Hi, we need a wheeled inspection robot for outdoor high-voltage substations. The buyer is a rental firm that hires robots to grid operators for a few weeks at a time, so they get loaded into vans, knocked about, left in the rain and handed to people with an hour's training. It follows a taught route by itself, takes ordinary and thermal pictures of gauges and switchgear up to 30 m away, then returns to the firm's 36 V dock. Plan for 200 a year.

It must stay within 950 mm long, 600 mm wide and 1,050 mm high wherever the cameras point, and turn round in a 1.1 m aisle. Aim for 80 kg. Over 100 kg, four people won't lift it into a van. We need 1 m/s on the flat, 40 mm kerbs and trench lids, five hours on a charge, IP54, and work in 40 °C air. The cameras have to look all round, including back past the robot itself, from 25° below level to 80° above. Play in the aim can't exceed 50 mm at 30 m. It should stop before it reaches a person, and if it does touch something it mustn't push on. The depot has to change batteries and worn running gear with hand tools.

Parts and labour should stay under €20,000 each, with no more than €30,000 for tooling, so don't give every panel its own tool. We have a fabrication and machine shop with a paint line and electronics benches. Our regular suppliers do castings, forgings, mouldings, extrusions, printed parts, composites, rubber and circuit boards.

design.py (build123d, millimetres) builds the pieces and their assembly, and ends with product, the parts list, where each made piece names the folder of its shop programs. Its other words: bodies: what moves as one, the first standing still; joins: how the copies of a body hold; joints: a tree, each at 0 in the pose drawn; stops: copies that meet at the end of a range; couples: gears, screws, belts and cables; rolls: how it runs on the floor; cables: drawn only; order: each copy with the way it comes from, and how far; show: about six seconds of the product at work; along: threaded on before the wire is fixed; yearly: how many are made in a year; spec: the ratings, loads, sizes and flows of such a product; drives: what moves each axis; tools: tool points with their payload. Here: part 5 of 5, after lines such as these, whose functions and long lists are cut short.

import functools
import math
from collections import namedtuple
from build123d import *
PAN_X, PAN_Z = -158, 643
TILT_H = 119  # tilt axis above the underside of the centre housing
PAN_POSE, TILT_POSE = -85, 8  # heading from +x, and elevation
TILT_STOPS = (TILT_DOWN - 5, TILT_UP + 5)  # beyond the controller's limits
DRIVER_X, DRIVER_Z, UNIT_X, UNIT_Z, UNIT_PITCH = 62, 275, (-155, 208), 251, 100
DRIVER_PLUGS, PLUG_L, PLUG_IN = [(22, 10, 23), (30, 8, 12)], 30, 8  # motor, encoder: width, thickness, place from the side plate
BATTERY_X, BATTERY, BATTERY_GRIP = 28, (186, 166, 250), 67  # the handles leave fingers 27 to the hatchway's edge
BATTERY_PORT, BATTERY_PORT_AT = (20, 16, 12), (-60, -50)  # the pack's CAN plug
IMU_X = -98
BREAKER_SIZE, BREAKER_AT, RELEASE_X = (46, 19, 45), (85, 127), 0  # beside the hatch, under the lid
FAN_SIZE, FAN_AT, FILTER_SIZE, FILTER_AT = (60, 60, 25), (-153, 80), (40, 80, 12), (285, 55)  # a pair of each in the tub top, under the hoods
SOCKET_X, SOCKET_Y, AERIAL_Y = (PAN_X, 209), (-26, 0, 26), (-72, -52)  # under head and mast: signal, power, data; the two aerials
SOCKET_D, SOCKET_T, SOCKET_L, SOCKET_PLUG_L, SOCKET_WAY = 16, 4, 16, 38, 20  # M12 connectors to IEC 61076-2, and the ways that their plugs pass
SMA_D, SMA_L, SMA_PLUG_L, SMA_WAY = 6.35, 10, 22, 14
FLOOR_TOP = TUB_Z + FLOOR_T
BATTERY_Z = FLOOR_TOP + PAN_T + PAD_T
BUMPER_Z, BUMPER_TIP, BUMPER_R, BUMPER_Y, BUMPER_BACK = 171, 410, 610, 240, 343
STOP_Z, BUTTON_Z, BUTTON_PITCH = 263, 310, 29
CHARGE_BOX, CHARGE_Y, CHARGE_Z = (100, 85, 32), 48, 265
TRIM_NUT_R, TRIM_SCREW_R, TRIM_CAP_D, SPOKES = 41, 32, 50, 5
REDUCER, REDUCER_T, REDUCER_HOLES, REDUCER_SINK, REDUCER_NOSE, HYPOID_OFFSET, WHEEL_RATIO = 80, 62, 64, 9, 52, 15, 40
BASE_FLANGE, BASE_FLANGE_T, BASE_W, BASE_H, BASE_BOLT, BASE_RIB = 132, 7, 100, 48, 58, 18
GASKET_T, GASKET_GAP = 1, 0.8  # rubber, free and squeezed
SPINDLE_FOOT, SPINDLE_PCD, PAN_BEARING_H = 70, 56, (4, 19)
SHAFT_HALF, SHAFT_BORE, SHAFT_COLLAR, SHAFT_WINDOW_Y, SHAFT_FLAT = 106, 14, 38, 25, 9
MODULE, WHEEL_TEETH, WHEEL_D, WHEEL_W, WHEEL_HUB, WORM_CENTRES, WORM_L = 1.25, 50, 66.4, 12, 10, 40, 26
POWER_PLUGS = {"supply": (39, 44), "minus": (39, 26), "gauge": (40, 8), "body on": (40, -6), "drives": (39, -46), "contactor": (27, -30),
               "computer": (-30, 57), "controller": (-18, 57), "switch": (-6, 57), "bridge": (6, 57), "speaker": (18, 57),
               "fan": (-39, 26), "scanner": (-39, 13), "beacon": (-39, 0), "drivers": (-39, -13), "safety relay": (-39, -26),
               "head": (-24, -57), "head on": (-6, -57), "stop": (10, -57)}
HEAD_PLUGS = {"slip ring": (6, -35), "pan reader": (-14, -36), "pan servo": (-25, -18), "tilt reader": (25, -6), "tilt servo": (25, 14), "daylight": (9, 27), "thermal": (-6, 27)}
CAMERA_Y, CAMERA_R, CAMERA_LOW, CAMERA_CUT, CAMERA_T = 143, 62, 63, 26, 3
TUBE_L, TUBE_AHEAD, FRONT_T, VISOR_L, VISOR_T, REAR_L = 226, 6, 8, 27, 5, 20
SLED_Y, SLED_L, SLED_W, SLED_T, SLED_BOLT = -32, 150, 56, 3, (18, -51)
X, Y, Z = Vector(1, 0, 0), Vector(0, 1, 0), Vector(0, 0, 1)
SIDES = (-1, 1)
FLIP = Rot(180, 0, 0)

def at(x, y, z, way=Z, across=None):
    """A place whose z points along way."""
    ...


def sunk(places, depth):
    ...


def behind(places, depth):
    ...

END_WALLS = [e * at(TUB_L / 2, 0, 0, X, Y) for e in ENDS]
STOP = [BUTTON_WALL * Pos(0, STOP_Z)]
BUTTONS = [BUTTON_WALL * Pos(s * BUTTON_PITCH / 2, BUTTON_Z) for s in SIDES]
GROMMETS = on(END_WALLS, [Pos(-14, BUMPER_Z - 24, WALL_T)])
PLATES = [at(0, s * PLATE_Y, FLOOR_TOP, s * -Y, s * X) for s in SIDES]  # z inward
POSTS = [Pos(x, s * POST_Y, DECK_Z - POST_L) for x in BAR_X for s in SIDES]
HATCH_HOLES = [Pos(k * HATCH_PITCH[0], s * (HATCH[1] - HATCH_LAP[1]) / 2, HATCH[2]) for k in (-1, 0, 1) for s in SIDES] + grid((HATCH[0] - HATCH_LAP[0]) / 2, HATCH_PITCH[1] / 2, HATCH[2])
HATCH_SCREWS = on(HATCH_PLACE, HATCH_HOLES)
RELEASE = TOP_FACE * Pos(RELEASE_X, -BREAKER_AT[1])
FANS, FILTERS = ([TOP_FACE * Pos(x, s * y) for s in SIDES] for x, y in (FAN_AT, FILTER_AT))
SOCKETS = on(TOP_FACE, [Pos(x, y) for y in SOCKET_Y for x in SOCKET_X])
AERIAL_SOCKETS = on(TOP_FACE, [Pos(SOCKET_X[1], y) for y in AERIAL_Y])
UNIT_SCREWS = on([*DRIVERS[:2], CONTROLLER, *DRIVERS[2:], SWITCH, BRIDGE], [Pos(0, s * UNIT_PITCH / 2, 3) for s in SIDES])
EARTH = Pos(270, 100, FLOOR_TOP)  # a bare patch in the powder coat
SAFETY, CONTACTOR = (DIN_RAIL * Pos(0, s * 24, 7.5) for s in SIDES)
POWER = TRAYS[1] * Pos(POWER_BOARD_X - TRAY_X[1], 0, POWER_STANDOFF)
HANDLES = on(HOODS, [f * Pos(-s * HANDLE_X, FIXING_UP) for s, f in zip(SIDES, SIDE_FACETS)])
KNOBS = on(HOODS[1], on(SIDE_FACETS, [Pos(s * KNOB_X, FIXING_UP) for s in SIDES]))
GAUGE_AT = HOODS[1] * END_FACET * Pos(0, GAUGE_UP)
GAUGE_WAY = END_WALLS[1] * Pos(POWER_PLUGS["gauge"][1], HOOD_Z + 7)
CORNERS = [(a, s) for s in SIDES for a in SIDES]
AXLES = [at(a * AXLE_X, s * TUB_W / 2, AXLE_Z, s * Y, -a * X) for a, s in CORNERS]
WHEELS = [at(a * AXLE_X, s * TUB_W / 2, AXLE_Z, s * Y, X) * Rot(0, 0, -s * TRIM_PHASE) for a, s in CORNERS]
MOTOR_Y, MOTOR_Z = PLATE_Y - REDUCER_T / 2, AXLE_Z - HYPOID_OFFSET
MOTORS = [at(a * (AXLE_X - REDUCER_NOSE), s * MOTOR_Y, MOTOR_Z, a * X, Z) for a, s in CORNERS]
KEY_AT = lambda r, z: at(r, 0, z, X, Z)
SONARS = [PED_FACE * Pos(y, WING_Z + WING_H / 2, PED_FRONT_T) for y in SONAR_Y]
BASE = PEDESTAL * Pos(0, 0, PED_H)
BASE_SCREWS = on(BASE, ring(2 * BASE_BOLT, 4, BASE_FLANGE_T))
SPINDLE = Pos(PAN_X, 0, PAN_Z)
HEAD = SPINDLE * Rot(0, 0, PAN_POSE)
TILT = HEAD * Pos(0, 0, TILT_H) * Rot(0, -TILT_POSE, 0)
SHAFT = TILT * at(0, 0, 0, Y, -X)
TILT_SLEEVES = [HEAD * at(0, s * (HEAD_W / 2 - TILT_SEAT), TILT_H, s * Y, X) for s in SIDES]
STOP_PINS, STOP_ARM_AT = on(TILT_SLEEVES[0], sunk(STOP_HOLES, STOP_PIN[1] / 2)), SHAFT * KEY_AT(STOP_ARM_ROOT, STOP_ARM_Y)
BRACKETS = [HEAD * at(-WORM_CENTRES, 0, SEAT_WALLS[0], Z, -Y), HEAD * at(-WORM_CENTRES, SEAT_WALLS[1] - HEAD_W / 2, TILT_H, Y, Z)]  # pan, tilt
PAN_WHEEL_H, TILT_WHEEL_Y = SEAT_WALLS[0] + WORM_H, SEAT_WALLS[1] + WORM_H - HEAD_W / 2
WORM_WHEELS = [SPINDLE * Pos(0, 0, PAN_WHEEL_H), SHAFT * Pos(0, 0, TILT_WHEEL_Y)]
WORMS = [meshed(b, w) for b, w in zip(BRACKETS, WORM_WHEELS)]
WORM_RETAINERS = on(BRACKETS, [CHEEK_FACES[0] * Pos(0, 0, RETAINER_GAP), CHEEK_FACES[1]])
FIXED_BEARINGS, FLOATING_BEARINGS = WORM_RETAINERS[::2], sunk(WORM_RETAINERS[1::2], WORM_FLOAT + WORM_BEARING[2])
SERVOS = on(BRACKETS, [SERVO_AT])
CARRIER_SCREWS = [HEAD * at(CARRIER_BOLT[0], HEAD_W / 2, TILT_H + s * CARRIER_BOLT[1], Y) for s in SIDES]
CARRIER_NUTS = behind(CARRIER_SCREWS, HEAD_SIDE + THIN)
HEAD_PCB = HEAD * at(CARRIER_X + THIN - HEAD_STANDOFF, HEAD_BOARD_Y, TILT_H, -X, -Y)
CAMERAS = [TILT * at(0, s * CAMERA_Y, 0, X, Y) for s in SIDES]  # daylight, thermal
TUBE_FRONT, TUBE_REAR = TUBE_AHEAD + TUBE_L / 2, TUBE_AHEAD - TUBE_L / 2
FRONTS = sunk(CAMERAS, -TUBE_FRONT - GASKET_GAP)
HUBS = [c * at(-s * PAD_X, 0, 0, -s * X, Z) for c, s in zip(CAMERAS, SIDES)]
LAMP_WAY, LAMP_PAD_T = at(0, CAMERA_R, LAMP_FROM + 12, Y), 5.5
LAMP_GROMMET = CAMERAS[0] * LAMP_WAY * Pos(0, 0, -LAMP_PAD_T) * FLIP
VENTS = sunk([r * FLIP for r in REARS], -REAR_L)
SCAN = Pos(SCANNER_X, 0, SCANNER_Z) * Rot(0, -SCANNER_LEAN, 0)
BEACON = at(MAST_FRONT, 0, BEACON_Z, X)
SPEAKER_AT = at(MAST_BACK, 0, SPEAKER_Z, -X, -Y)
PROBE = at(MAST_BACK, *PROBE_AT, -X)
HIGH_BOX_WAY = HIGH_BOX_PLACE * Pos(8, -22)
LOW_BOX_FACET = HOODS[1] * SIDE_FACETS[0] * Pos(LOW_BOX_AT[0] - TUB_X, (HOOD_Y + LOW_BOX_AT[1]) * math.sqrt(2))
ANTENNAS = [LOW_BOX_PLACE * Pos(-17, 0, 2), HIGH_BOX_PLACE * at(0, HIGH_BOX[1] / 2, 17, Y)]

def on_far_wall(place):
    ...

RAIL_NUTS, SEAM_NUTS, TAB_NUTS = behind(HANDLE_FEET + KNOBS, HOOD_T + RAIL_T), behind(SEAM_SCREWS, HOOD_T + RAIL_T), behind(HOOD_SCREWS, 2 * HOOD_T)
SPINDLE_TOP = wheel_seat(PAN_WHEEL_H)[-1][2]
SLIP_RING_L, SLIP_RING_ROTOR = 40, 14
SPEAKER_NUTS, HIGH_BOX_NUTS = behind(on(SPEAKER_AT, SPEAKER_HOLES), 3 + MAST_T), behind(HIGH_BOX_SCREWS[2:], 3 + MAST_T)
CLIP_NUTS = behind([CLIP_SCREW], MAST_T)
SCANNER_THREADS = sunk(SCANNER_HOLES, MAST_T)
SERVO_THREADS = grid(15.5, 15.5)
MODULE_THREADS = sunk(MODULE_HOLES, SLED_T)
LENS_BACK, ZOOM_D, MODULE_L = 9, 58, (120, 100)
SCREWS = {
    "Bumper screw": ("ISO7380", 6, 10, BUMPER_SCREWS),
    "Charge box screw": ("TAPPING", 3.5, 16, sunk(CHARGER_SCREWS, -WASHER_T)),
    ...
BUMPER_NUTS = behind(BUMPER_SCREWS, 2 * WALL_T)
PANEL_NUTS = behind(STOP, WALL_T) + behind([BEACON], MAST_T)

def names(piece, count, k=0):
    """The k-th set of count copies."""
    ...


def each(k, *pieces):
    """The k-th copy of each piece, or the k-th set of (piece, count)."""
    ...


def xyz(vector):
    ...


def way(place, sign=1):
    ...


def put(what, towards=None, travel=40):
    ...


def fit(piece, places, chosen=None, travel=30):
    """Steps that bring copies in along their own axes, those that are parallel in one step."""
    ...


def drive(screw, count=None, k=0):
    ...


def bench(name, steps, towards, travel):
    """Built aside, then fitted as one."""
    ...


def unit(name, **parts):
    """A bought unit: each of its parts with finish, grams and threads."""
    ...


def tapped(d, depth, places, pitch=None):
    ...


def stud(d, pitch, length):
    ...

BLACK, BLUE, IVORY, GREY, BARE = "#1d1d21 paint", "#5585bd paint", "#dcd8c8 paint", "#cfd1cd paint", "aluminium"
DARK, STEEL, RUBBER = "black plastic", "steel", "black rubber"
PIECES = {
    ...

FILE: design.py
    **unit("push-in cable grommet 12 x 6", Charge_grommet=(RUBBER, 1)),
    **unit("slit push-in cable grommet 7 x 3, for a panel of 2", Aerial_grommet=(RUBBER, 0.3)),
    **unit("push-in cable grommet 7 x 3, for a panel of 3", Gauge_grommet=(RUBBER, 0.3)),
    **unit("push-in cable grommet 7 x 3, for a panel of 5.5", Lamp_grommet=(RUBBER, 0.4)),
    **unit("push-in cable bush 14 x 12, 4 long", Shaft_bush=(RUBBER, 0.4)),
    **unit("aluminium bow handle, holes 86 apart", Handle=("#d0d0d0 paint", 55)),
    **unit("star knob 40, M6 x 10", Star_knob=(DARK, 20, stud(6, 1, 10))),
    **unit("ultrasonic sensor 40 kHz 12 V, 0.25 to 2.5 m, beam 60 degrees high, with rubber ring", Sonar=("#ece8d8 plastic", 12), Sonar_ring=(RUBBER, 2)),
    **unit("laser scanner, 190 degrees, 80 m, 24 V 22 W", Scanner=("#c9c6ba paint", 3000, *tapped(5, 8, SCANNER_THREADS)), Scanner_hood=(DARK, 450), Scanner_window=("#34324a plastic", 250),
           Scanner_display=(DARK, 1)),
    **unit("air temperature and humidity probe, M12 x 1.5, 12 V 0.1 W", Climate_probe=("stainless steel", 18, stud(12, 1.5, 12))),
    **unit("outdoor loudspeaker with amplifier, 12 V 5 W", Speaker=(DARK, 300)),
    **unit("whip antenna 5.8 GHz, 195 long, M8 stud with MCX socket", Antenna=("#c8c8cc paint", 25, stud(8, 1.25, 9))),
    **unit("DC servo motor 24 V 25 W, 0.16 N m at 1500 rpm, frame 42, with encoder", Servo=(BLACK, 290, *tapped(3, 5, SERVO_THREADS)), Servo_rotor=(STEEL, 80)),
    **unit("timing pulley GT2, 20 teeth, bore 5", Motor_pulley=(BARE, 5, *tapped(3, 3.5, [at(6, 0, -7, X)]))),
    **unit("timing pulley GT2, 40 teeth, bore 8", Worm_pulley=(BARE, 13, *tapped(3, 3.5, [at(7.5, 0, -7, X)]))),
    **unit("timing belt GT2, 140 x 6", Belt=(RUBBER, 2)),  # belt and pulleys are drawn at their pitch line, without teeth
    **unit("magnetic ring of an absolute encoder on its steel hub, 56 x 30 H7 x 5", Encoder_ring=("dark grey plastic", 58)),
    **unit("read head of an absolute encoder, 5 V, 17 bit, for an air gap of 0.2 to 0.5", Encoder_reader=(DARK, 8)),
    **unit("capsule slip ring 16 mm with flange, 4 x 3 A, 2 x 2 A and two Ethernet links", Slip_ring=(DARK, 20), Slip_ring_rotor=("brass", 6)),
    **unit("network zoom camera module 1080p 30x, with RS-485, an audio input and a lamp output, 12 V 5 W", Zoom_camera=(DARK, 365, *tapped(3, 6, MODULE_THREADS)), Zoom_lens=("#7f93bd plastic", 15)),
    **unit("radiometric thermal imager 640 x 480 with motor focus and Ethernet, 12 V 4 W", Thermal_imager=(DARK, 420, *tapped(3, 6, MODULE_THREADS))),
    **unit("coated optical glass window 84 x 3", Daylight_window=("clear", 42)),
    **unit("germanium window 50 x 2", Germanium_window=("#8a86b8 plastic", 21)),
    **unit("waterproof microphone, M12 x 1.5", Microphone=(DARK, 6, stud(12, 1.5, 12))),
    **unit("membrane breather, M12 x 1.5", Breather=(DARK, 3, stud(12, 1.5, 12))),
    **unit("LED spot lamp 12 V 9 W with foot", Lamp=(IVORY, 260), Lamp_glass=("clear", 7), Lamp_reflector=("chrome", 8)),
}
PIECES["Daylight window"]["material"] = "glass"
for gap_pad in ("Converter thermal pad", "Bridge thermal pad"):
    PIECES[gap_pad]["material"] = "silicone"
for spring in ("Wave spring", "Worm spring"):
    PIECES[spring].update(material="spring steel", flexible=True)
for soft in ("Tyre", "Axle seal", "Pan seal", "Tilt seal", "Cover seal", "Rim seal", "Mast seal", "Belt", "Grommet", "Charge grommet", "Gauge grommet", "Aerial grommet", "Pedestal grommet", "Mast grommet", "Deck grommet", "Roof grommet", "Lamp grommet", "Shaft bush", "Sonar ring", "Safety edge"):
    PIECES[soft]["material"] = "rubber"

WHEEL_NAMES = ["near head wheel", "near mast wheel", "far head wheel", "far mast wheel"]
HEAD_AXES = ["pan", "tilt"]
BODIES = {
    "chassis": [],
    **{wheel: each(k, "Axle", "Reducer key", "Hub key", ("Axle bearing inner ring", 2), "Reducer output", "Hub", "Axle washer", "Axle nut", "Rim", "Tyre", ("Wheel bolt", 3), "Wheel trim", ("Trim screw", SPOKES))
       for k, wheel in enumerate(WHEEL_NAMES)},
    **{f"{wheel} rotor": each(k, "Wheel rotor", "Reducer pinion") for k, wheel in enumerate(WHEEL_NAMES)},
    "pan": each(0, "Centre housing", "Cover seal", "Rear cover", "Head board", "Pan sleeve", "Pan seal", "Bearing retainer", "Slip ring rotor", "Slip ring fork", "Board carrier", "Wave spring", ("Head standoff", 4), ("Head washer", 6), ("Bridge thermal pad", 2),
                *[(piece, 2) for piece in ("Pan bearing outer ring", "Tilt sleeve", "Tilt seal", "Tilt bearing outer ring", "Worm bracket", "Servo", "Belt", "Encoder reader", "Stop pin", "Carrier nut",
                                           "Worm bearing outer ring", "Floating bearing outer ring", "Worm spring")], ("Worm retainer", 4),
                *[(screw, len(SCREWS[screw][3])) for screw in ("Pan sleeve screw", "Retainer screw", "Tilt sleeve screw", "Pan drive screw", "Tilt drive screw", "Servo screw", "Reader screw",
                                                               "Worm retainer screw", "Jack screw", "Carrier screw", "Upper cover screw", "Lower cover screw", "Head board screw")]) + names("Spacer", 4),
    "tilt": each(0, "Tilt shaft", "Daylight tube", "Thermal tube", "Daylight window", "Iris plate", "Germanium window", "Zoom camera", "Zoom lens", "Thermal imager", "Microphone", "Breather", "Lamp", "Lamp glass", "Lamp reflector", "Lamp grommet", "Shaft bush", "Stop arm",
                 *[(piece, 2) for piece in ("Tilt bearing inner ring", "Camera hub", "Hub clamp", "Front cap", "Rear cap", "Window ring", "Camera sled", "Vent nut")], ("Cap gasket", 4), ("Window gasket", 4),
                 *[(screw, len(SCREWS[screw][3])) for screw in ("Camera hub screw", "Hub clamp screw", "Front cap screw", "Rear cap screw", "Window screw", "Sled screw", "Module screw", "Lamp screw")])
    + each(1, "Worm wheel", "Worm wheel key", "Lock nut", "Encoder shim", "Encoder ring"),
    **{f"{axis} worm": each(k, "Worm", "Worm bearing inner ring", "Floating bearing inner ring", "Worm shim", "Worm nut", "Worm pulley") + each(2 * k, "Pulley screw") for k, axis in enumerate(HEAD_AXES)},
    **{f"{axis} rotor": each(k, "Servo rotor", "Motor pulley") + each(2 * k + 1, "Pulley screw") for k, axis in enumerate(HEAD_AXES)},
}


def hinge(name, carrier, place, axis=None, **more):
    return {"name": name, "type": "hinge", "on": carrier, "moves": name, "at": xyz(place.position), "axis": axis or way(place), **more}


JOINTS = [
    *[hinge(wheel, "chassis", place * Pos(0, 0, 15), [0, 1, 0]) for wheel, place in zip(WHEEL_NAMES, AXLES)],
    *[hinge(f"{wheel} rotor", "chassis", place) for wheel, place in zip(WHEEL_NAMES, MOTORS)],
    hinge("pan", "chassis", SPINDLE * Pos(0, 0, PAN_BEARING_H[1])),
    hinge("tilt", "pan", SHAFT, way(SHAFT, -1), range=[tilt - TILT_POSE for tilt in TILT_STOPS]),
    *[hinge(f"{axis} worm", "pan", place) for axis, place in zip(HEAD_AXES, WORMS)],
    *[hinge(f"{axis} rotor", "pan", place) for axis, place in zip(HEAD_AXES, SERVOS)],
]
STOPS = [{"joint": "tilt", "at": tilt - TILT_POSE, "between": ["Stop arm-1", pin]} for tilt, pin in zip(TILT_STOPS, names("Stop pin", 2))]
COUPLES = [
    *[{"follows": f"{wheel} rotor", "drive": wheel, "ratio": WHEEL_RATIO, "between": each(k, "Reducer pinion", "Reducer output"), "unit": True} for k, wheel in enumerate(WHEEL_NAMES)],
    *[{"follows": f"{axis} worm", "drive": axis, "ratio": WHEEL_TEETH, "between": each(k, "Worm", "Worm wheel")} for k, axis in enumerate(HEAD_AXES)],
    *[{"follows": f"{axis} rotor", "drive": f"{axis} worm", "between": each(k, "Motor pulley", "Worm pulley"), "belt": f"Belt-{k + 1}"} for k, axis in enumerate(HEAD_AXES)],
]
DRIVES = [
    *[{"joint": wheel, "by": each(k, "Wheel motor", "Wheel rotor"), "rated": 23, "peak": 60, "speed": 450, "brake": True} for k, wheel in enumerate(WHEEL_NAMES)],
    # 0.16 N m x 2 x 50 at 42 %; the bridges' limit of 2.4 A sets the peak; the worms lock themselves
    *[{"joint": axis, "by": each(k, "Servo", "Servo rotor"), "rated": 6.7, "peak": 10, "speed": speed} for k, (axis, speed) in enumerate(zip(HEAD_AXES, (60, 30)))],
]


def joined(kind, pieces, others):
    """Each of the pieces to its one of the others, which are shared out evenly."""
    return [[piece, others[i * len(others) // len(pieces)], kind] for i, piece in enumerate(pieces)]


WALLS, RAIL_UNITS = ["Near wall-1", "Far wall-1"], ["Contactor-1", "Safety relay-1"]
TOP_UNITS = ["Charge breaker-1", "Breaker-1", *names("Filter fan", 2), *names("Outlet filter", 2)]
wall_of = lambda places: [WALLS[on_far_wall(p)] for p in places]
JOINS = [
    # TIG seams, from outside
    *joined("weld", WALLS, ["Floor-1"]), [*WALLS, "weld"], *joined("weld", names("Hood rail", 2), WALLS), *joined("weld", names("Hood tab", 4), WALLS[::-1]),
    *joined("weld", names("Bumper strip", 2), ["Head bumper-1", "Mast bumper-1"]), *joined("weld", names("Gusset", 4), ["Head bumper-1", "Mast bumper-1"]),
    *[[wing, other, "weld"] for wing in names("Pedestal wing", 2) for other in ("Pedestal foot-1", "Pedestal roof-1")],
    *[[end, other, "weld"] for end in ("Pedestal front-1", "Pedestal frame-1") for other in ("Pedestal foot-1", "Pedestal roof-1", *names("Pedestal wing", 2))],
    ["Mast shelf-1", "Mast front-1", "weld"], ["Battery clamp-1", "Battery hatch-1", "weld"],
    # nuts and standoffs are clinched into the sheet
    *joined("press", names("Rail nut", len(RAIL_NUTS)), [f"Hood rail-{1 + (p.position.Y > 0)}" for p in RAIL_NUTS]), *joined("press", names("Tab nut", 4), names("Hood tab", 4)),
    *joined("press", names("Seam nut", len(SEAM_NUTS)), [f"Hood rail-{1 + (p.position.Y > 0)}" for p in SEAM_NUTS]), *joined("press", names("Bumper nut", len(BUMPER_NUTS)), wall_of(BUMPER_NUTS)),
    *joined("press", names("Speaker nut", 4), ["Mast back-1"]), *joined("press", [*names("High box nut", 2), "Clip nut-1"], ["Mast front-1"]), *joined("press", names("Standoff", 4), ["Power tray-1"]),
    *joined("press", names("Carrier nut", 2) + names("Head standoff", 4), ["Board carrier-1"]),

    # dowels sit in reamed holes, and the drivers' plugs are a push fit
    *joined("press", names("Base pin", 2), ["Pedestal roof-1"]), *joined("press", names("Stop pin", 2), ["Tilt sleeve-1"]), ["Stop arm-1", "Tilt shaft-1", "press"],
    *joined("press", names("Motor plug", 4), names("Wheel driver", 4)), *joined("press", names("Encoder plug", 4), names("Wheel driver", 4)),
    # grommets, breakers, fans, filters and gauge catch behind their panels
    *joined("snap", names("Grommet", 2), wall_of(GROMMETS)), *joined("snap", ["Charge grommet-1", "Gauge grommet-1"], ["Near wall-1"]), *joined("snap", TOP_UNITS, ["Tub top-1"]),
    *joined("snap", names("Aerial grommet", 2), ["Mast hood-1", "Mast front-1"]), ["Lamp grommet-1", "Daylight tube-1", "snap"],
    *joined("snap", names("Pedestal grommet", 3), ["Head deck-1"]), *joined("snap", [*names("Mast grommet", 3), "Deck grommet-1"], ["Mast deck-1"]), ["Roof grommet-1", "Pedestal roof-1", "snap"],
    *joined("snap", names("Sonar ring", 4), ["Pedestal front-1"]), ["Battery gauge-1", "Mast hood-1", "snap"],
    # bearings, seals, the bush and the clips of the rail units
    *joined("press", names("Axle bearing inner ring", 8), names("Axle", 4)), *joined("press", names("Axle seal", 4), names("Seal cap", 4)),
    *joined("press", names("Pan bearing inner ring", 2), ["Pan spindle-1"]), ["Pan seal-1", "Pan sleeve-1", "press"],
    *joined("press", names("Tilt bearing inner ring", 2), ["Tilt shaft-1"]), *joined("press", names("Tilt seal", 2), names("Tilt sleeve", 2)),
    *joined("press", names("Worm bearing inner ring", 2), names("Worm", 2)), *joined("press", names("Floating bearing inner ring", 2), names("Worm", 2)),
    ["Shaft bush-1", "Tilt shaft-1", "press"], *joined("snap", RAIL_UNITS, ["Mounting rail-1"]),
    *joined("glue", names("Safety edge", 2), names("Bumper strip", 2)), ["Mast seal-1", "Mast cap-1", "glue"],
    ["Clamp pad-1", "Battery clamp-1", "glue"], ["Battery mat-1", "Battery pan-1", "glue"], ["Cover seal-1", "Rear cover-1", "glue"], ["Rim seal-1", "Tub top-1", "glue"],
    ["Germanium window-1", "Iris plate-1", "glue"], ["Charging contacts-1", "Charge box-1", "glue"], ["Hatch gasket-1", "Battery hatch-1", "glue"],
    *joined("glue", names("Converter thermal pad", 3), ["Power tray-1"]), *joined("glue", names("Bridge thermal pad", 2), ["Board carrier-1"]),
    *joined("glue", names("Hatch spacer", len(HATCH_HOLES)), ["Battery hatch-1"]), *joined("glue", names("Spacer", 4), ["Rear cover-1"]),
    # the bumper flanges, bearing sleeves, camera hubs and pan base are bedded in a removable flange sealant, which holds nothing and is no join
]


def gearmotor_steps(k):
    steps = [put(each(k, "Reducer", "Reducer pinion", "Reducer output")),
             put(each(k, "Wheel motor", "Wheel rotor", "Wheel brake", "Wheel encoder"), MOTORS[k] * FLIP, 35), *drive("Motor screw", 4, k)]
    return [*bench(f"gearmotor {k + 1}", steps, AXLES[k] * FLIP, 20), *drive("Reducer screw", 4, k)]


def side_steps(k):
    units = [["Motion controller-1"], ["Network switch-1", "Wireless bridge-1"]][k]
    return [put(["Near side plate-1", "Far side plate-1"][k]), *gearmotor_steps(2 * k), *gearmotor_steps(2 * k + 1),
            put(names("Wheel driver", 2, k) + units, PLATES[k]), *fit("Unit screw", UNIT_SCREWS, [range(6), range(6, 14)][k], 14),
            put(each(k, ("Motor plug", 2), ("Encoder plug", 2)), -Z, 12)]


def bar_steps(k):
    return [put(f"Cross bar-{k + 1}"), *[put(nut, s * Y, 35) for nut, s in zip(names("Slot nut", 2, k), SIDES)]]


def axle_steps(k):
    out, inward = AXLES[k], AXLES[k] * FLIP
    bearing = lambda i: each(2 * k + i, "Axle bearing inner ring", "Axle bearing outer ring")
    axle = [put(f"Axle-{k + 1}"), put(bearing(0), inward, 70), put(bearing(1), out, 70), put(each(k, "Reducer key", "Hub key"), WHEELS[k] * KEY_AT(0, 0), 10)]
    cap = [put(f"Seal cap-{k + 1}"), put(f"Axle seal-{k + 1}", inward, 15)]
    cartridge = [put(f"Axle housing-{k + 1}"), *bench(f"axle {k + 1}", axle, out, 100), *bench(f"seal cap {k + 1}", cap, out, 55), *drive("Seal cap screw", 4, k), put(f"Housing O-ring-{k + 1}", inward, 60)]
    return [*bench(f"axle unit {k + 1}", cartridge, out, 70), put(names("Housing washer", 6, k), out), *drive("Housing screw", 6, k),
            put(f"Hub-{k + 1}", out, 55), put(f"Axle washer-{k + 1}", out, 25), put(f"Axle nut-{k + 1}", out, 25)]


def wheel_steps(k):
    return [put(each(k, "Rim", "Tyre"), AXLES[k], 80), *drive("Wheel bolt", 3, k), put(f"Wheel trim-{k + 1}", AXLES[k], 40), *drive("Trim screw", SPOKES, k)]


def hood_rail_steps(k):
    nuts = lambda piece, places: fit(piece, places, [i for i, p in enumerate(places) if (p.position.Y > 0) == k], 4)
    return bench(f"hood rail {k + 1}", [put(f"Hood rail-{k + 1}"), *nuts("Rail nut", RAIL_NUTS), *nuts("Seam nut", SEAM_NUTS)], SIDES[k] * Y, 20)


def bumper_steps(k):
    out = END_WALLS[k]
    steps = [put(["Head bumper-1", "Mast bumper-1"][k]), put(names("Gusset", 2, k), -Z, 60), put(f"Bumper strip-{k + 1}", -Z)]
    return [*bench(f"bumper {k + 1}", steps, out, 30), *drive("Bumper screw", 8, k), put(f"Safety edge-{k + 1}", out), put(f"Grommet-{k + 1}", out, 12)]


def worm_wheel_steps(k):
    place = WORM_WHEELS[k]
    travel = (40, 160)[k]
    return [put(f"Worm wheel key-{k + 1}", place * KEY_AT(0, 0), 12), *[put(f"{piece}-{k + 1}", place, travel) for piece in ("Worm wheel", "Encoder shim", "Encoder ring", "Lock nut")]]


def worm_drive_steps(k):
    out, back, up = SERVOS[k], FIXED_BEARINGS[k], BRACKETS[k]
    worm = [put(f"Worm-{k + 1}"), put(each(k, "Worm bearing inner ring", "Worm bearing outer ring"), back, 20), *[put(f"{piece}-{k + 1}", back, 12) for piece in ("Worm shim", "Worm nut")],
            put(each(k, "Floating bearing inner ring", "Floating bearing outer ring"), out, 30)]
    steps = [put(f"Worm bracket-{k + 1}"), *bench(f"worm {k + 1}", worm, back, 105), put(f"Worm spring-{k + 1}", out, 25),
             *fit("Worm retainer", WORM_RETAINERS, (2 * k, 2 * k + 1), 25), *drive("Worm retainer screw", 4, k),
             put(each(k, "Servo", "Servo rotor"), out * FLIP, 30), *drive("Servo screw", 4, k), put(each(k, "Motor pulley", "Worm pulley"), out, 20), *drive("Pulley screw", 2, k),
             {"put": [f"Belt-{k + 1}"], "in_place": "wound"},  # the endless belt slides on with both pulleys, and the servo is shifted to tension it
             put(f"Encoder reader-{k + 1}", up, 20), *([put("Slip ring fork-1", up, 10)] if k == 0 else []), *drive("Reader screw", 2, k)]
    return [*bench(f"{HEAD_AXES[k]} drive", steps, -HEAD.x_axis.direction, 110), put(names("Head washer", 2, k), up * FLIP, 4),
            *drive(["Pan drive screw", "Tilt drive screw"][k]), *drive("Jack screw", 1, k)]


def tilt_sleeve_steps(k):
    steps = [put(f"Tilt sleeve-{k + 1}"), put(f"Tilt seal-{k + 1}", TILT_SLEEVES[k] * FLIP, 25)]
    steps += [put("Wave spring-1" if k else names("Stop pin", 2), TILT_SLEEVES[k] * FLIP, 15)]
    return [*bench(f"tilt sleeve {k + 1}", steps, TILT_SLEEVES[k], 55), *drive("Tilt sleeve screw", 4, k)]


def camera_steps(k):
    ahead, back = CAMERAS[k], CAMERAS[k] * FLIP
    tube = [put(["Daylight tube-1", "Thermal tube-1"][k]), {"put": [f"Camera hub-{k + 1}"], "path": [way(HUBS[k], -12), way(back, 160)]}, *drive("Camera hub screw", 4, k)]
    tube += [{"put": ["Lamp grommet-1"], "path": [way(LAMP_GROMMET, 15), way(ahead, 160)]}, put(["Lamp-1", "Lamp glass-1", "Lamp reflector-1"], ahead.y_axis.direction), *drive("Lamp screw")] if k == 0 else []
    window = [put("Daylight window-1", back, 15)] if k == 0 else bench("iris", [put("Iris plate-1"), put("Germanium window-1", back, 10)], back, 15)
    sled = [put(f"Camera sled-{k + 1}"), put([["Zoom camera-1", "Zoom lens-1"], "Thermal imager-1"][k], ahead.y_axis.direction), *drive("Module screw", 4, k)]
    front = [put(f"Front cap-{k + 1}"), put(f"Window gasket-{2 * k + 1}", back, 15), *window, put(f"Window gasket-{2 * k + 2}", back, 15), put(f"Window ring-{k + 1}", back, 15), *drive("Window screw", 4, k),
             *bench(f"camera module {k + 1}", sled, back, 20), *drive("Sled screw", 2, k)]
    rear = [put(f"Rear cap-{k + 1}"), put(["Microphone-1", "Breather-1"][k], back, 20), put(f"Vent nut-{k + 1}", ahead, 20)]
    return [*bench(f"camera tube {k + 1}", tube, TILT_SLEEVES[k], 30), put(f"Hub clamp-{k + 1}", back, 110), *drive("Hub clamp screw", 2, k),
            put(f"Cap gasket-{k + 1}", ahead, 10), *bench(f"camera front {k + 1}", front, ahead, 170),
            *drive("Front cap screw", 4, k), put(f"Cap gasket-{k + 3}", back, 10), *bench(f"camera rear {k + 1}", rear, back, 20), *drive("Rear cap screw", 4, k)]


PAN_STEPS = [
    put("Pan sleeve-1"), put("Pan seal-1", Z, 50), *[put(each(i, "Pan bearing inner ring", "Pan bearing outer ring"), Z) for i in (0, 1)], put("Bearing retainer-1", Z), *drive("Retainer screw"),
    put("Pan spindle-1", -Z, 85), *worm_wheel_steps(0), put(["Slip ring-1", "Slip ring rotor-1"], Z, 45), *drive("Slip ring screw"),
]
TILT_STEPS = [put("Tilt shaft-1"), *worm_wheel_steps(1), put(["Stop arm-1", "Shaft bush-1"], STOP_ARM_AT, 10),
              *[put(each(i, "Tilt bearing inner ring", "Tilt bearing outer ring"), TILT_SLEEVES[i], 55) for i in (0, 1)]]
CARRIER_STEPS = [put("Board carrier-1"), *fit("Carrier nut", CARRIER_NUTS, travel=5), put(names("Head standoff", 4), HEAD_PCB * FLIP, 10), put(names("Bridge thermal pad", 2), HEAD_PCB, 10),
                 put("Head board-1", HEAD_PCB), *drive("Head board screw")]
HEAD_STEPS = [
    put("Centre housing-1"), *bench("pan spindle", PAN_STEPS, -Z, 90), *drive("Pan sleeve screw"), *worm_drive_steps(0),
    *bench("tilt shaft", TILT_STEPS, TILT_SLEEVES[0], 185), *tilt_sleeve_steps(0), *tilt_sleeve_steps(1), *worm_drive_steps(1),
    *bench("head board", CARRIER_STEPS, HEAD_PCB, 70), put(names("Head washer", 2, 2), CARRIER_SCREWS[0], 4), *drive("Carrier screw"),
    # all leads are plugged from the open rear; the cover carries none
    *bench("rear cover", [put("Rear cover-1"), put("Cover seal-1", HEAD_PCB * FLIP, 30), put(names("Spacer", 4), HEAD_PCB * FLIP, 30)], HEAD_PCB, 45),
    *drive("Upper cover screw"), *drive("Lower cover screw"), put("Pan base-1", -Z, 20), *drive("Spindle screw"),
]
PEDESTAL_STEPS = [
    put("Pedestal foot-1"), put(names("Pedestal wing", 2), Z), put("Pedestal roof-1", Z), put("Pedestal front-1", -X), put("Pedestal frame-1", X),
    *[put(each(k, "Sonar", "Sonar ring"), -X, 30) for k in range(4)], put([*names("Base pin", 2), "Roof grommet-1"], Z, 10),
]
MAST_STEPS = [put("Mast deck-1"), put([*names("Mast grommet", 3), "Deck grommet-1"], Z, 12), put(["Near mast bar-1", "Far mast bar-1"], Z), *drive("Mast foot screw")]
MAST_COVER_STEPS = [
    *bench("mast back", [put("Mast back-1"), *fit("Speaker nut", SPEAKER_NUTS, travel=10), put("Speaker-1", -X), *drive("Speaker screw"), put("Climate probe-1", -X, 20), put("Vent nut-3", X, 20)], -X, 50), *drive("Mast back screw"),
    *bench("mast front", [put("Mast front-1"), put("Mast shelf-1", Z), *fit("High box nut", HIGH_BOX_NUTS, travel=10), *fit("Clip nut", CLIP_NUTS, travel=10), *drive("Clip screw"),
                          put(["Beacon-1", "Beacon lens-1"], X), put("Panel nut-2", -X)], X, 50), *drive("Mast front screw"),
    *bench("scanner", [put("Scanner bracket-1"), put(["Scanner-1", "Scanner hood-1", "Scanner window-1", "Scanner display-1"], SCAN.x_axis.direction, 50), *drive("Scanner screw")], X, 70), *drive("Scanner bracket screw"),
    *bench("mast cap", [put("Mast cap-1"), put("Mast seal-1", -Z, 10)], Z, 40), *drive("Mast cap screw"),
    put("Aerial grommet-2", -Y, 10), *bench("high antenna", [put("High antenna box-1"), put("Antenna-2", Z, 15), {"put": ["Antenna nut-2"], "path": [[0, 0, -12], [0, 40, 0]]}], -Y, 20), *drive("High box screw"),
]
MAST_HOOD_STEPS = [
    put("Mast hood-1"), put("Battery gauge-1", GAUGE_AT, 15), put("Aerial grommet-1", LOW_BOX_FACET, 10), put("Low antenna box-1", Z), *drive("Low box screw"),
    *bench("low antenna", [put("Antenna lid-1"), put("Antenna-1", Z, 15), put("Antenna nut-1", -Z, 12)], Z, 15), *drive("Antenna lid screw"),
]
FRAME_STEPS = [
    *side_steps(0), *[step for k in range(4) for step in bench(f"cross bar {k + 1}", bar_steps(k), Y, 20)], *drive("Bar screw", 4, 0),
    *bench("far side", side_steps(1), Y, 80), *drive("Bar screw", 4, 1),
]
SOCKET_KINDS = ("Signal", "Power", "Data")
TOP_STEPS = [
    put("Tub top-1"), put([name for kind in SOCKET_KINDS for name in names(f"{kind} socket", 2)] + names("Aerial socket", 2), Z, 20), put(names("Socket nut", 6) + names("Aerial socket nut", 2), -Z, 15),
    put("Release button-1", Z, 35), put("Push button nut-3", -Z, 30), put(TOP_UNITS, Z, 50), put(names("Post", len(POSTS)), Z), *drive("Post screw"), put("Rim seal-1", -Z, 10),
]
HEAD_END_PLUGS, MAST_END_PLUGS = ([f"{kind} plug-{k}" for kind in SOCKET_KINDS[::-1]] for k in (1, 2))
PLUG_STEPS = [  # by hand, under the decks
    {"put": HEAD_END_PLUGS, "path": [[0, 0, 12], [-260, 0, 0]]}, *[{"put": [plug], "path": [[0, 0, 12], [0, -260, 0]]} for plug in (*MAST_END_PLUGS, "Aerial plug-2", "Aerial plug-1")]]
HATCH_STEPS = [put("Battery hatch-1"), put("Battery clamp-1", -Z), put("Clamp pad-1", -Z), put("Hatch gasket-1", -Z), put(names("Hatch spacer", len(HATCH_HOLES)), -Z)]
LIFT_OUT = lambda what, up: {"put": [what], "path": [[0, 0, up], [0, 400, 0]]}
POWER_STEPS = [
    put("Power tray-1"), put(names("Standoff", 4), -Z, 15), put("Mounting rail-1", Z), *drive("Rail screw"), put(RAIL_UNITS, Z, 15),
    put(names("Converter thermal pad", 3), Z, 10), put("Power board-1", Z), *drive("Power board screw"),
]
BASE_SCREW_STEPS = [{"put": [f"Base screw-{k + 1}"], "path": [[0, 0, SCREWS["Base screw"][2] + 4], xyz((p.position - BASE.position).normalized() * 90)]} for k, p in enumerate(sunk(BASE_SCREWS, BASE_FLANGE_T))]
ORDER = [
    put("Floor-1"), put("Near wall-1", Z), put("Far wall-1", Z, 300),
    *hood_rail_steps(0), *hood_rail_steps(1),
    *[step for k in range(4) for step in bench(f"hood tab {k + 1}", [put(f"Hood tab-{k + 1}"), *fit("Tab nut", TAB_NUTS, [k], 4)], END_WALLS[k // 2], 20)],
    *fit("Bumper nut", BUMPER_NUTS, travel=10), *bumper_steps(0), *bumper_steps(1),
    put("Stop button-1", STOP[0], 50), put("Panel nut-1", PANEL_NUTS[0], 45), *fit("Push button", BUTTONS, travel=35), *fit("Push button nut", behind(BUTTONS, 0), travel=30),
    put(["Charge grommet-1", "Gauge grommet-1"], X, 10), *bench("charge box", [put("Charge box-1"), put("Charging contacts-1", -Z, 15), put("Charge box gasket-1", -X, 10)], X, 20),
    put(names("Charge box washer", 4), -X, 10), *drive("Charge box screw"),
    *drive("Peg screw"), put("Earth lug-1", Z, 300), *drive("Earth screw"), put("Inertial unit-1", Z, 300), *drive("Inertial unit screw"), put(names("Rubber mount", 8), Z, 300),
    *bench("computer", [put("Computer tray-1"), put("Computer-1", Z), *drive("Computer screw")], Z, 300), *bench("power tray", POWER_STEPS, Z, 300), *drive("Tray screw"),
    *bench("frame", FRAME_STEPS, Z, 300), put(names("Wall shim", 4), Z, 300), *[step for k in range(4) for step in axle_steps(k)],
    put("Battery pan-1", Z, 300), *drive("Battery pan screw"), put("Battery mat-1", Z, 300),
    *bench("tub top", TOP_STEPS, Z, 30), put(names("Top washer", 8), Z), *drive("Top screw"),
    put("Head deck-1", Z), *bench("mast", MAST_STEPS, Z, 30), *drive("Deck screw"), *MAST_COVER_STEPS,
    *bench("pedestal", PEDESTAL_STEPS, Z, 30), *drive("Pedestal screw"), {"put": names("Pedestal grommet", 3), "path": [[0, 0, 50], [120, 0, 0]]},
    *bench("head", HEAD_STEPS, Z, 30), *BASE_SCREW_STEPS, *camera_steps(0), *camera_steps(1),
    *PLUG_STEPS, put("Pedestal cover-1", X, 20), *drive("Pedestal cover screw"),
    put("Head hood-1", -X, 230), *bench("mast hood", MAST_HOOD_STEPS, X, 230), *fit("Handle", HANDLES), *drive("Handle screw"), *drive("Hood screw"), *[step for k in range(4) for step in wheel_steps(k)],
    # the battery goes into the finished robot, with both breakers off, and comes out the same way; with it out, the hatchway leads to the fuses and the drivers' plugs
    LIFT_OUT("Battery-1", 295), {"group": "hatch", "steps": HATCH_STEPS}, LIFT_OUT("@hatch", 50), *fit("Hatch washer", HATCH_SCREWS, travel=20), *fit("Hatch screw", HATCH_SCREWS),
    LIFT_OUT("Lid-1", 40), *fit("Star knob", KNOBS, travel=15),
]


def cable(d, finish, *corners):
    """A lead in straight runs, bent at 3.2 diameters. A body's name among the corners says what carries those after it."""
    body, points = "chassis", []
    for corner in corners:
        if isinstance(corner, str):
            body = corner
        else:
            points.append((body, corner.position if isinstance(corner, Location) else Vector(corner)))
    runs = [(b - a).normalized() for (_, a), (_, b) in zip(points, points[1:])]
    through = [[points[0][0], xyz(points[0][1]), xyz(runs[0])]]
    for (body, corner), a, b in zip(points[1:], runs, runs[1:]):
        reach = 3.2 * d * math.tan(math.radians(a.get_angle(b)) / 2)
        through += [[body, xyz(corner - a * reach), xyz(a)], [body, xyz(corner + b * reach), xyz(b)]]
    return {"d": d, "finish": finish, "through": through + [[points[-1][0], xyz(points[-1][1]), xyz(runs[-1])]]}


def along(frame, *corners):
    return [frame * Pos(*corner) for corner in corners]


def plug(name, z):
    """The corners of a lead that rises from a plug of the power board to the height z."""
    foot = (POWER * Pos(*POWER_PLUGS[name], 1.6)).position
    return [foot, (foot.X, foot.Y, z)]


def under(socket, z, x=0, y=0):
    """The corners of a lead that hangs from a socket of the tub top down to the height z."""
    return along(socket, (x, y, -(SMA_L if socket in AERIAL_SOCKETS else SOCKET_L)), (x, y, z - socket.position.Z))


def over(socket, z, x=0, y=0):
    """The corners of a lead that rises from that socket's plug to the height z."""
    return along(socket, (x, y, SMA_PLUG_L if socket in AERIAL_SOCKETS else SOCKET_T + SOCKET_PLUG_L), (x, y, z - socket.position.Z))


def head_plug(name, length=24):
    return along(HEAD_PCB * Pos(*HEAD_PLUGS[name], 1.6), (0, 0, 0), (0, 0, length))


def camera_lead(k, loop, rise):
    """A loose three-quarter turn round the tilt shaft, then through its window and bore to the plugs on a camera module's rear face."""
    s, y, side = SIDES[k], SHAFT_WINDOW_Y + SIDES[k] * 2.5, CAMERA_Y - SLED_W / 2 - 3.5
    return ["tilt", *along(TILT, (loop, y, loop), (loop, y, -loop), (-loop, y, -loop), (-loop, y, rise), (0, y, rise), (0, s * side, rise),
                           (MODULE_REARS[k] - 35, s * side, rise), (MODULE_REARS[k] - 35, s * CAMERA_Y, rise), (MODULE_REARS[k], s * CAMERA_Y, rise))]


# Supply rails, all cables
#   36 V, 40 A   battery (own protection board) - breaker, which is the main switch under the lid - the contactor's two outer poles - the four wheel drivers
#                Links of 6 mm2 join these poles at both ends, so that the battery feeds both sides and the one resistor charges both
#                Minus is not switched: it returns from each side's drivers to the power board's minus stud, and from there to the battery
#                These returns, the studs of the power board and the one bond from minus to the tub have 6 mm2 too, so every thinner lead lies behind a 58 V blade fuse
#   36 V, 20 A   charging contacts - 25 A breaker - battery's charging input
#   12 V, 3.5 A  5 A converter and fuse - computer and climate probe 18 W, motion controller with sonars and inertial unit 7 W, switch 4 W, bridge 8 W, speaker 5 W
#   24 V, 3.9 A  5 A converter and fuse - scanner 22 W, beacon 1 W, two fans 8 W, safety relay and contactor 6 W, the drivers' logic and the brakes 36 W;
#                fuse 2 A - head button - slip ring - head board's 12 V converter - cameras and lamp 18 W
#   24 V, 4.8 A  the contactor's middle pole - 5 A converter and fuse - slip ring - head board's bridges - pan and tilt servos, each 1.6 A rated and limited to 2.4 A, for 3 s at most
# The body button switches the first two converters on. Each voltage has its own family of plugs on the power board.
# Each wheel driver feeds its motor (20 A peak) and its brake, reads its encoder, and hangs on the motion controller's CAN bus.
# The motion controller reads the four sonars and the inertial unit; the computer drives the speaker and reads the probe.
# The battery counts its own charge and sends it, with its current, cell voltages and temperature, to the motion controller by CAN. The robot turns for its dock
# at 30 %, and knows from the current that it has docked. At 10 % it parks, drops the contactor and calls for help: the 180 Wh left feed the brake release.
# The head board reads the servos' encoders and both read heads. Zoom camera and thermal imager each have an Ethernet link through the slip ring;
# the zoom camera commands the head board by RS-485, and takes the microphone and the lamp.
# Head, sonars, mast and aerials unplug at the sockets in the tub top.
# Stop circuit: the stop button and both safety edges lie in the safety relay's two channels. At once the relay switches the servos' converter off and has the
# motion controller stop at a quarter of g; after 0.5 s it takes the drivers' torque off and drops the contactor, which feeds all six drives, and the brakes close.
# The same delayed contacts take the drivers' brake outputs off, by their safe brake control.
# It starts again only if the contactor's mirror contact shows it open and both contacts of the release button are open, and first charges the drivers
# through the power board's relay and resistor.
# Brake release, for pushing: the button under the lid is hold-to-run, on the safety relay's two enabling inputs. The brakes open only on a fresh press, made when
# the contactor has been open for 3 s, and close when it is let go, after 60 s, or when the stop button or an edge trips. Pressed while driving, it stops the robot.
# Driving: the robot patrols head first, behind its sonars, whose beams reach the ground 0.7 m ahead of the bumper; from full speed it stops in 0.4 m.
# The camera head faces ahead whenever the robot moves. Its servos back off when their current jumps, but only while they turn it: the worms lock against a push from outside.
# It creeps at 0.12 m/s whenever it moves mast first (to dock), within 1 m of anything that the sonars, the scanner or the map shows, and off its taught route.
# At that speed an edge stops it in 10.5 of its 13 mm of travel: 4 to switch, 3.6 in 30 ms of delay, 2.9 to brake. A pressed edge is muted for creeping away from it.
POWER_LEAD, SIGNAL, DATA, ALARM = "#c8501e plastic", "#77797c plastic", "#2f5fae plastic", "#d8b820 plastic"
HEAD_SIGNAL, MAST_SIGNAL, HEAD_POWER, MAST_POWER, HEAD_DATA, MAST_DATA = SOCKETS
PLUG_FOOT = DRIVER_Z - UNIT_PITCH / 2 + 7 + PLUG_IN - PLUG_L
SLIP_RING_Z, ROTOR_TOP = PAN_Z + SPINDLE_TOP - SLIP_RING_L, SPINDLE_TOP + SLIP_RING_ROTOR
MODULE_REARS = [TUBE_FRONT + GASKET_GAP - 35 - length for length in MODULE_L]
SONAR_Z = SONARS[0].position.Z
LEAD_Z = BUMPER_Z - 24
TERMINAL_X, BREAKER_X, BREAKER_Y = BATTERY_X + 78, BREAKER_AT[0] + BREAKER_SIZE[0] / 2, BREAKER_AT[1]
BATTERY_LINK = Pos(BATTERY_X + BATTERY_PORT_AT[0] - BATTERY_PORT[0] / 2, BATTERY_PORT_AT[1], BATTERY_Z + BATTERY[2] + BATTERY_PORT[2] / 2)
BATTERY_MINUS = Pos(TERMINAL_X, 48.5, 354)
CONTACTOR_Z, RELAY_Z = (CONTACTOR.position.Z + height - 22 for height in (76, 100))
CABLES = [
    # 36 V
    cable(9, POWER_LEAD, (TERMINAL_X, 56, 354), (140, 56, 354), (140, BREAKER_Y, 354), (BREAKER_X, BREAKER_Y, 354)),
    cable(9, POWER_LEAD, (BREAKER_X, BREAKER_Y, 341), (140, BREAKER_Y, 341), (145, 85, 280), (241, 40, 245), (241, 40, CONTACTOR_Z)),
    cable(6, POWER_LEAD, *plug("supply", 200), (241, 8, 200), (241, 8, CONTACTOR_Z)),
    *[cable(4.5, POWER_LEAD, *along(Pos(x, 24, CONTACTOR_Z), (0, -16, 0), (0, -16, 18), (0, 16, 18), (0, 16, 0))) for x in (234, 313)],  # links between the outer poles
    cable(6, POWER_LEAD, *plug("drives", 230), (300, 38, 230), (300, 38, CONTACTOR_Z)),
    *[cable(3, POWER_LEAD, *plug("contactor", z), (208, 24, z), (x, 24, z), (x, 24, CONTACTOR_Z)) for x, z in ((241, 212), (307, 219))],  # to the middle pole and back
    cable(5, "#9bb52c plastic", *plug("minus", 150), (208, 66, 150), *along(EARTH, (0, 13, 60), (0, 13, 6))),
    cable(6, POWER_LEAD, (351, CHARGE_Y, CHARGE_Z - 32.5), (351, CHARGE_Y, CHARGE_Z), (295, CHARGE_Y, CHARGE_Z), (140, -75, 280), (135, -BREAKER_Y, 341), (BREAKER_X, -BREAKER_Y, 341)),
    cable(6, POWER_LEAD, (BREAKER_X, -BREAKER_Y, 354), (130, -BREAKER_Y, 354), (130, 43, 354), (TERMINAL_X, 43, 354)),
    *[cable(7, POWER_LEAD, (307, 24 + s * 14, CONTACTOR_Z), (307, 24 + s * 14, 245), (215, s * 105, 245), (175, s * 105, 245), (140, s * 130, 245), (100, s * 130, 245)) for s in SIDES],
    *[cable(7, POWER_LEAD, (24, s * 130, 245), (-24, s * 130, 245)) for s in SIDES],
    cable(4.5, RUBBER, *plug("minus", 140), *along(BATTERY_MINUS, (42, 0, -174), (42, 0, 0), (0, 0, 0))),
    *[cable(4.5, RUBBER, *plug("minus", 140), (185, s * 20, 236), (140, s * 130, 236), (100, s * 130, 236)) for s in SIDES],
    *[cable(4.5, RUBBER, (24, s * 130, 236), (-24, s * 130, 236)) for s in SIDES],
    cable(3, SIGNAL, *plug("gauge", 300), *along(GAUGE_WAY, (0, -35, -35), (0, 0, -35), (0, 0, 12))),
    *[cable(3, SIGNAL, *plug(name, 222), *along(button, (0, -88, -40), (0, 0, -40), (0, 0, -28))) for button, name in zip(BUTTONS, ("head on", "body on"))],
    # motors, brakes, encoders, their 24 V and their bus
    *[cable(7, POWER_LEAD, (a * DRIVER_X, s * 125, PLUG_FOOT), (a * DRIVER_X, s * 125, MOTOR_Z + 35), (a * 93, s * 125, MOTOR_Z + 35)) for a, s in CORNERS],
    *[cable(4, SIGNAL, (a * 68, s * 136, PLUG_FOOT), (a * 68, s * 136, 188), (a * 33, s * 136, 176), (a * 33, s * 136, MOTOR_Z + 22)) for a, s in CORNERS],
    *[cable(4, SIGNAL, (a * 56, s * 136, PLUG_FOOT), (a * 56, s * 136, 196), (a * 13, s * 136, 182), (a * 13, s * 136, MOTOR_Z + 19)) for a, s in CORNERS],
    *[cable(4, RUBBER, *plug("drivers", 260), (135, s * 100, 260), (130, s * 130, 260), (100, s * 130, 260)) for s in SIDES],
    cable(4, DATA, (-122, -118, 280), (-122, -100, 280), (-70, -100, 280), (-70, -114, 280)),
    cable(4, DATA, (-128, -118, 288), (-128, 100, 288), (-70, 100, 288), (-70, 114, 288)),
    *[cable(4, finish, (-24, s * 130, z), (24, s * 130, z)) for s in SIDES for finish, z in ((RUBBER, 260), (DATA, 280), (ALARM, 300))],
    # stop circuit
    cable(5, ALARM, *along(STOP[0], (0, 0, -42), (0, 0, -65)), (307, -40, STOP_Z), (307, -40, RELAY_Z)),
    cable(4, ALARM, (420, -14, 142), (420, -14, 127), (380, -14, 127), (355, -14, LEAD_Z), (316, -14, LEAD_Z)),
    cable(4, ALARM, (-420, 14, 142), (-420, 14, 127), (-380, 14, 127), (-330, 14, LEAD_Z), (-266, 14, LEAD_Z), (-266, 14, 198), (-240, -100, 198), (214, -100, 198), (214, -30, 185), (232, -30, 185)),
    cable(4, ALARM, (299, -8, RELAY_Z), (299, -8, 212), (299, 20, 212), (299, 20, CONTACTOR_Z)),
    cable(3, ALARM, (246, -42, RELAY_Z), (246, -42, 214), (225, -106, 230), (125, -106, 214), (-135, -106, 214), (-135, -118, 214)),
    *[cable(4, ALARM, (238, s * 3 - 10, RELAY_Z), (238, s * 3 - 10, 300), (122, s * 95, 300), (122, s * 130, 300), (100, s * 130, 300)) for s in SIDES],
    cable(3, ALARM, *along(RELEASE, (0, 0, -28), (0, 0, -50)), (40, -100, 322), (246, -100, 322), (246, -32, 300), (246, -32, RELAY_Z)),
    cable(4, ALARM, *plug("stop", 160), (214, -38, 160), (232, -38, 160)),
    cable(4, RUBBER, *plug("safety relay", 172), (232, -24, 172)),
    # 12 V, 24 V and data in the body
    cable(5, RUBBER, *plug("computer", 200), (140, 100, 200), (-95, 100, 200), (-95, 45, 140), (-131, 45, 140)),
    cable(5, RUBBER, *plug("controller", 206), (168, -96, 206), (-122, -96, 222), (-122, -118, 222)),
    cable(5, RUBBER, *plug("switch", 214), (150, 106, 214), (-125, 100, 214), (-125, 120, 214)),
    cable(5, RUBBER, *plug("bridge", 225), (190, 122, 225)),
    cable(3, RUBBER, *plug("fan", 232), (135, 96, 232), (-95, 96, 232), *along(FANS[1], (0, 0, -70), (0, 0, -FAN_SIZE[2]))),
    cable(3, RUBBER, *along(FANS[1], (20, -20, -FAN_SIZE[2]), (20, -20, -43)), *along(FANS[0], (20, 20, -43), (20, 20, -FAN_SIZE[2]))),
    cable(4, DATA, *along(BATTERY_LINK, (0, 0, 0), (-34, 0, 0), (-34, 0, -54)), (-140, -80, 296), (-140, -118, 288)),
    cable(4, SIGNAL, (IMU_X, -12, FLOOR_TOP + 22), (IMU_X, -12, 235), (-145, -60, 235), (-145, -118, 235)),
    cable(5, DATA, (-131, 30, 140), (-105, 30, 140), (-105, 30, 240), (-150, 70, 240), (-150, 120, 240)),
    cable(5, DATA, (-185, -118, 225), (-185, 120, 225)),
    cable(5, DATA, (-135, 120, 268), (-135, 96, 268), (60, 96, 268), (190, 100, 268), (190, 122, 268)),
    # from the body to the sockets
    cable(6, RUBBER, *plug("head", 270), (135, -96, 270), (-90, -96, 270), (-110, 0, 310), *under(HEAD_POWER, 310)[::-1]),
    cable(5, DATA, *under(HEAD_DATA, 276), (PAN_X, 120, 276)),
    cable(5, SIGNAL, *under(HEAD_SIGNAL, 260), (PAN_X, -118, 260)),
    cable(5, RUBBER, *plug("scanner", 245), *under(MAST_POWER, 315)[::-1]),
    cable(5, DATA, *under(MAST_DATA, 310), (130, 96, 310), (-100, 96, 310), (-185, 96, 286), (-185, 120, 286)),
    cable(3, RUBBER, *plug("beacon", 240), *under(MAST_SIGNAL, 315, -3)[::-1]),
    cable(3, RUBBER, *plug("speaker", 235), *under(MAST_SIGNAL, 315, 2, 3)[::-1]),
    cable(3.5, SIGNAL, *under(MAST_SIGNAL, 312, 2, -3), (140, -94, 312), (-110, -94, 312), (-118, -48, 270), (-118, -48, 150), (-131, -48, 150)),
    *[cable(3, RUBBER, *under(socket, z), (x, -30, z), (x, 100, z), (x - 35, 100, 285), (x - 35, 122, 285)) for socket, x, z in zip(AERIAL_SOCKETS, (272, 252), (334, 326))],
    # pedestal and mast
    *[cable(3, SIGNAL, *over(HEAD_SIGNAL, SONAR_Z - 35, x, y), (PAN_X - 12 + x, SOCKET_Y[0] + 4 * y, SONAR_Z), (PAN_X - 30, sonar.position.Y, SONAR_Z), sonar * Pos(0, 0, -22))
      for sonar, (x, y) in zip(SONARS, ((2, 2), (-2, 2), (-2, -2), (2, -2)))],
    cable(5, RUBBER, *over(MAST_POWER, 560), *along(SCAN, (-36, 0, -25), (-36, 0, 11))),
    cable(5, DATA, *over(MAST_DATA, 560), *along(SCAN, (-36, 18, -25), (-36, 18, 11))),
    cable(3.5, RUBBER, *over(MAST_SIGNAL, 520, 3), *along(BEACON, (0, 0, -42), (0, 0, -26))),
    cable(3.5, SIGNAL, *over(MAST_SIGNAL, 500, -2, 3), *along(SPEAKER_AT, (0, 0, -30), (0, 0, 0))),
    cable(3, SIGNAL, *over(MAST_SIGNAL, 500, -2, -3), (168, -26, 600), (168, -26, 715), *along(PROBE, (0, 0, -24), (0, 0, -12))),
    cable(3, RUBBER, *over(AERIAL_SOCKETS[0], 418), *along(LOW_BOX_FACET, (0, 0, -22), (0, 0, 18)), *along(ANTENNAS[0], (0, 0, -25), (0, 0, -9))),
    cable(3, RUBBER, *over(AERIAL_SOCKETS[1], 480), *along(HIGH_BOX_WAY, (0, 0, -28), (0, 0, 15)), *along(ANTENNAS[1], (0, 0, -25), (0, 0, -9))),
    # up to the slip ring, and on from its rotor
    cable(6, RUBBER, *over(HEAD_POWER, 480), (PAN_X, -3.5, 550), (PAN_X, -3.5, SLIP_RING_Z)),
    cable(5, DATA, *over(HEAD_DATA, 480), (PAN_X, 3.5, 550), (PAN_X, 3.5, SLIP_RING_Z)),
    cable(4, RUBBER, "pan", *head_plug("slip ring"), *along(HEAD, (-93.6, -5, 88), (-50, -5, 92), (0, -2, 99), (0, -2, ROTOR_TOP))),
    cable(4, RUBBER, "pan", *head_plug("pan servo"), *along(HEAD, (-82, 57, PAN_WHEEL_H), (-82, 30, PAN_WHEEL_H))),
    cable(4, RUBBER, "pan", *head_plug("tilt servo"), HEAD * Pos(-93.6, TILT_WHEEL_Y + 21, 133)),
    cable(3, SIGNAL, "pan", *head_plug("pan reader", 20), *along(HEAD, (-89.6, 46, 62), (-54, 46, 62), (-54, 46, 88), (-45, 25, 75), (-45, 8, 75))),
    cable(3, SIGNAL, "pan", *head_plug("tilt reader", 22), *along(HEAD, (-91.6, -4.7, 97), (-70, -4.7, 97), (-70, -4.7, TILT_H), (-58, -4.7, TILT_H))),

    # supply and Ethernet of each camera; they are unplugged with its rear cap off
    *[cable(4, RUBBER, "pan", *head_plug(name), *along(HEAD, (-93.6, SHAFT_WINDOW_Y + s * 2.5, 173), (-40, SHAFT_WINDOW_Y + s * 2.5, 173)), *camera_lead(k, 33, 2))
      for k, (s, name) in enumerate(zip(SIDES, ("daylight", "thermal")))],
    *[cable(3, DATA, "pan", *along(HEAD, (s * 3.5, 1, ROTOR_TOP), (s * 3.5, 1, 97 + 2 * s), (-52, SHAFT_WINDOW_Y + s * 2.5, 96), (-52, SHAFT_WINDOW_Y + s * 2.5, 162)), *camera_lead(k, 28, -2.5)) for k, s in enumerate(SIDES)],
    cable(3, RUBBER, "tilt", *along(CAMERAS[0] * LAMP_WAY, (0, 0, 7), (0, 0, -18)), *along(CAMERAS[0], (-16, 44, MODULE_REARS[0] - 20), (-16, 20, MODULE_REARS[0] - 20), (-16, 20, MODULE_REARS[0]))),
    cable(3, SIGNAL, "tilt", VENTS[0] * Pos(0, 0, -14), *along(CAMERAS[0], (0, 0, -98), (0, 44, -98), (0, 44, -60), (0, 20, -60), (0, 20, MODULE_REARS[0]))),  # with slack to lay the cap aside
]

product = {
    "name": "Substation inspection robot",
    "yearly": 200,
    "pieces": PIECES,
    "bodies": BODIES,
    "joins": JOINS,
    "joints": JOINTS,
    "stops": STOPS,
    "couples": COUPLES,
    "drives": DRIVES,
    "rolls": {"along": [-1, 0, 0], "wheels": [[wheel, f"Tyre-{k + 1}"] for k, wheel in enumerate(WHEEL_NAMES)]},
    "tools": [{"on": camera, "at": xyz((place * Pos(0, 0, FRONT_T)).position), "payload_kg": 0} for camera, place in zip(("Zoom camera-1", "Thermal imager-1"), FRONTS)],
    "cables": CABLES,
    "order": ORDER,
    "show": [
        {"move": {"pan": -95}, "seconds": 2},  # the head faces ahead before the robot moves
        {"move": {"roll": 500}, "seconds": 1.5},
        {"move": {"pan": 80, "tilt": -30}, "seconds": 3},
        {"move": {"pan": -95, "tilt": 55}, "seconds": 3},
        {"move": {"roll": 0}, "seconds": 1.5},
        {"move": {"pan": 0, "tilt": 0}, "seconds": 2},
    ],
    "spec": {"grams": 80000, "size": [860, 508, None], "volts": 36, "ip": 54, "run_hours": 5},
}
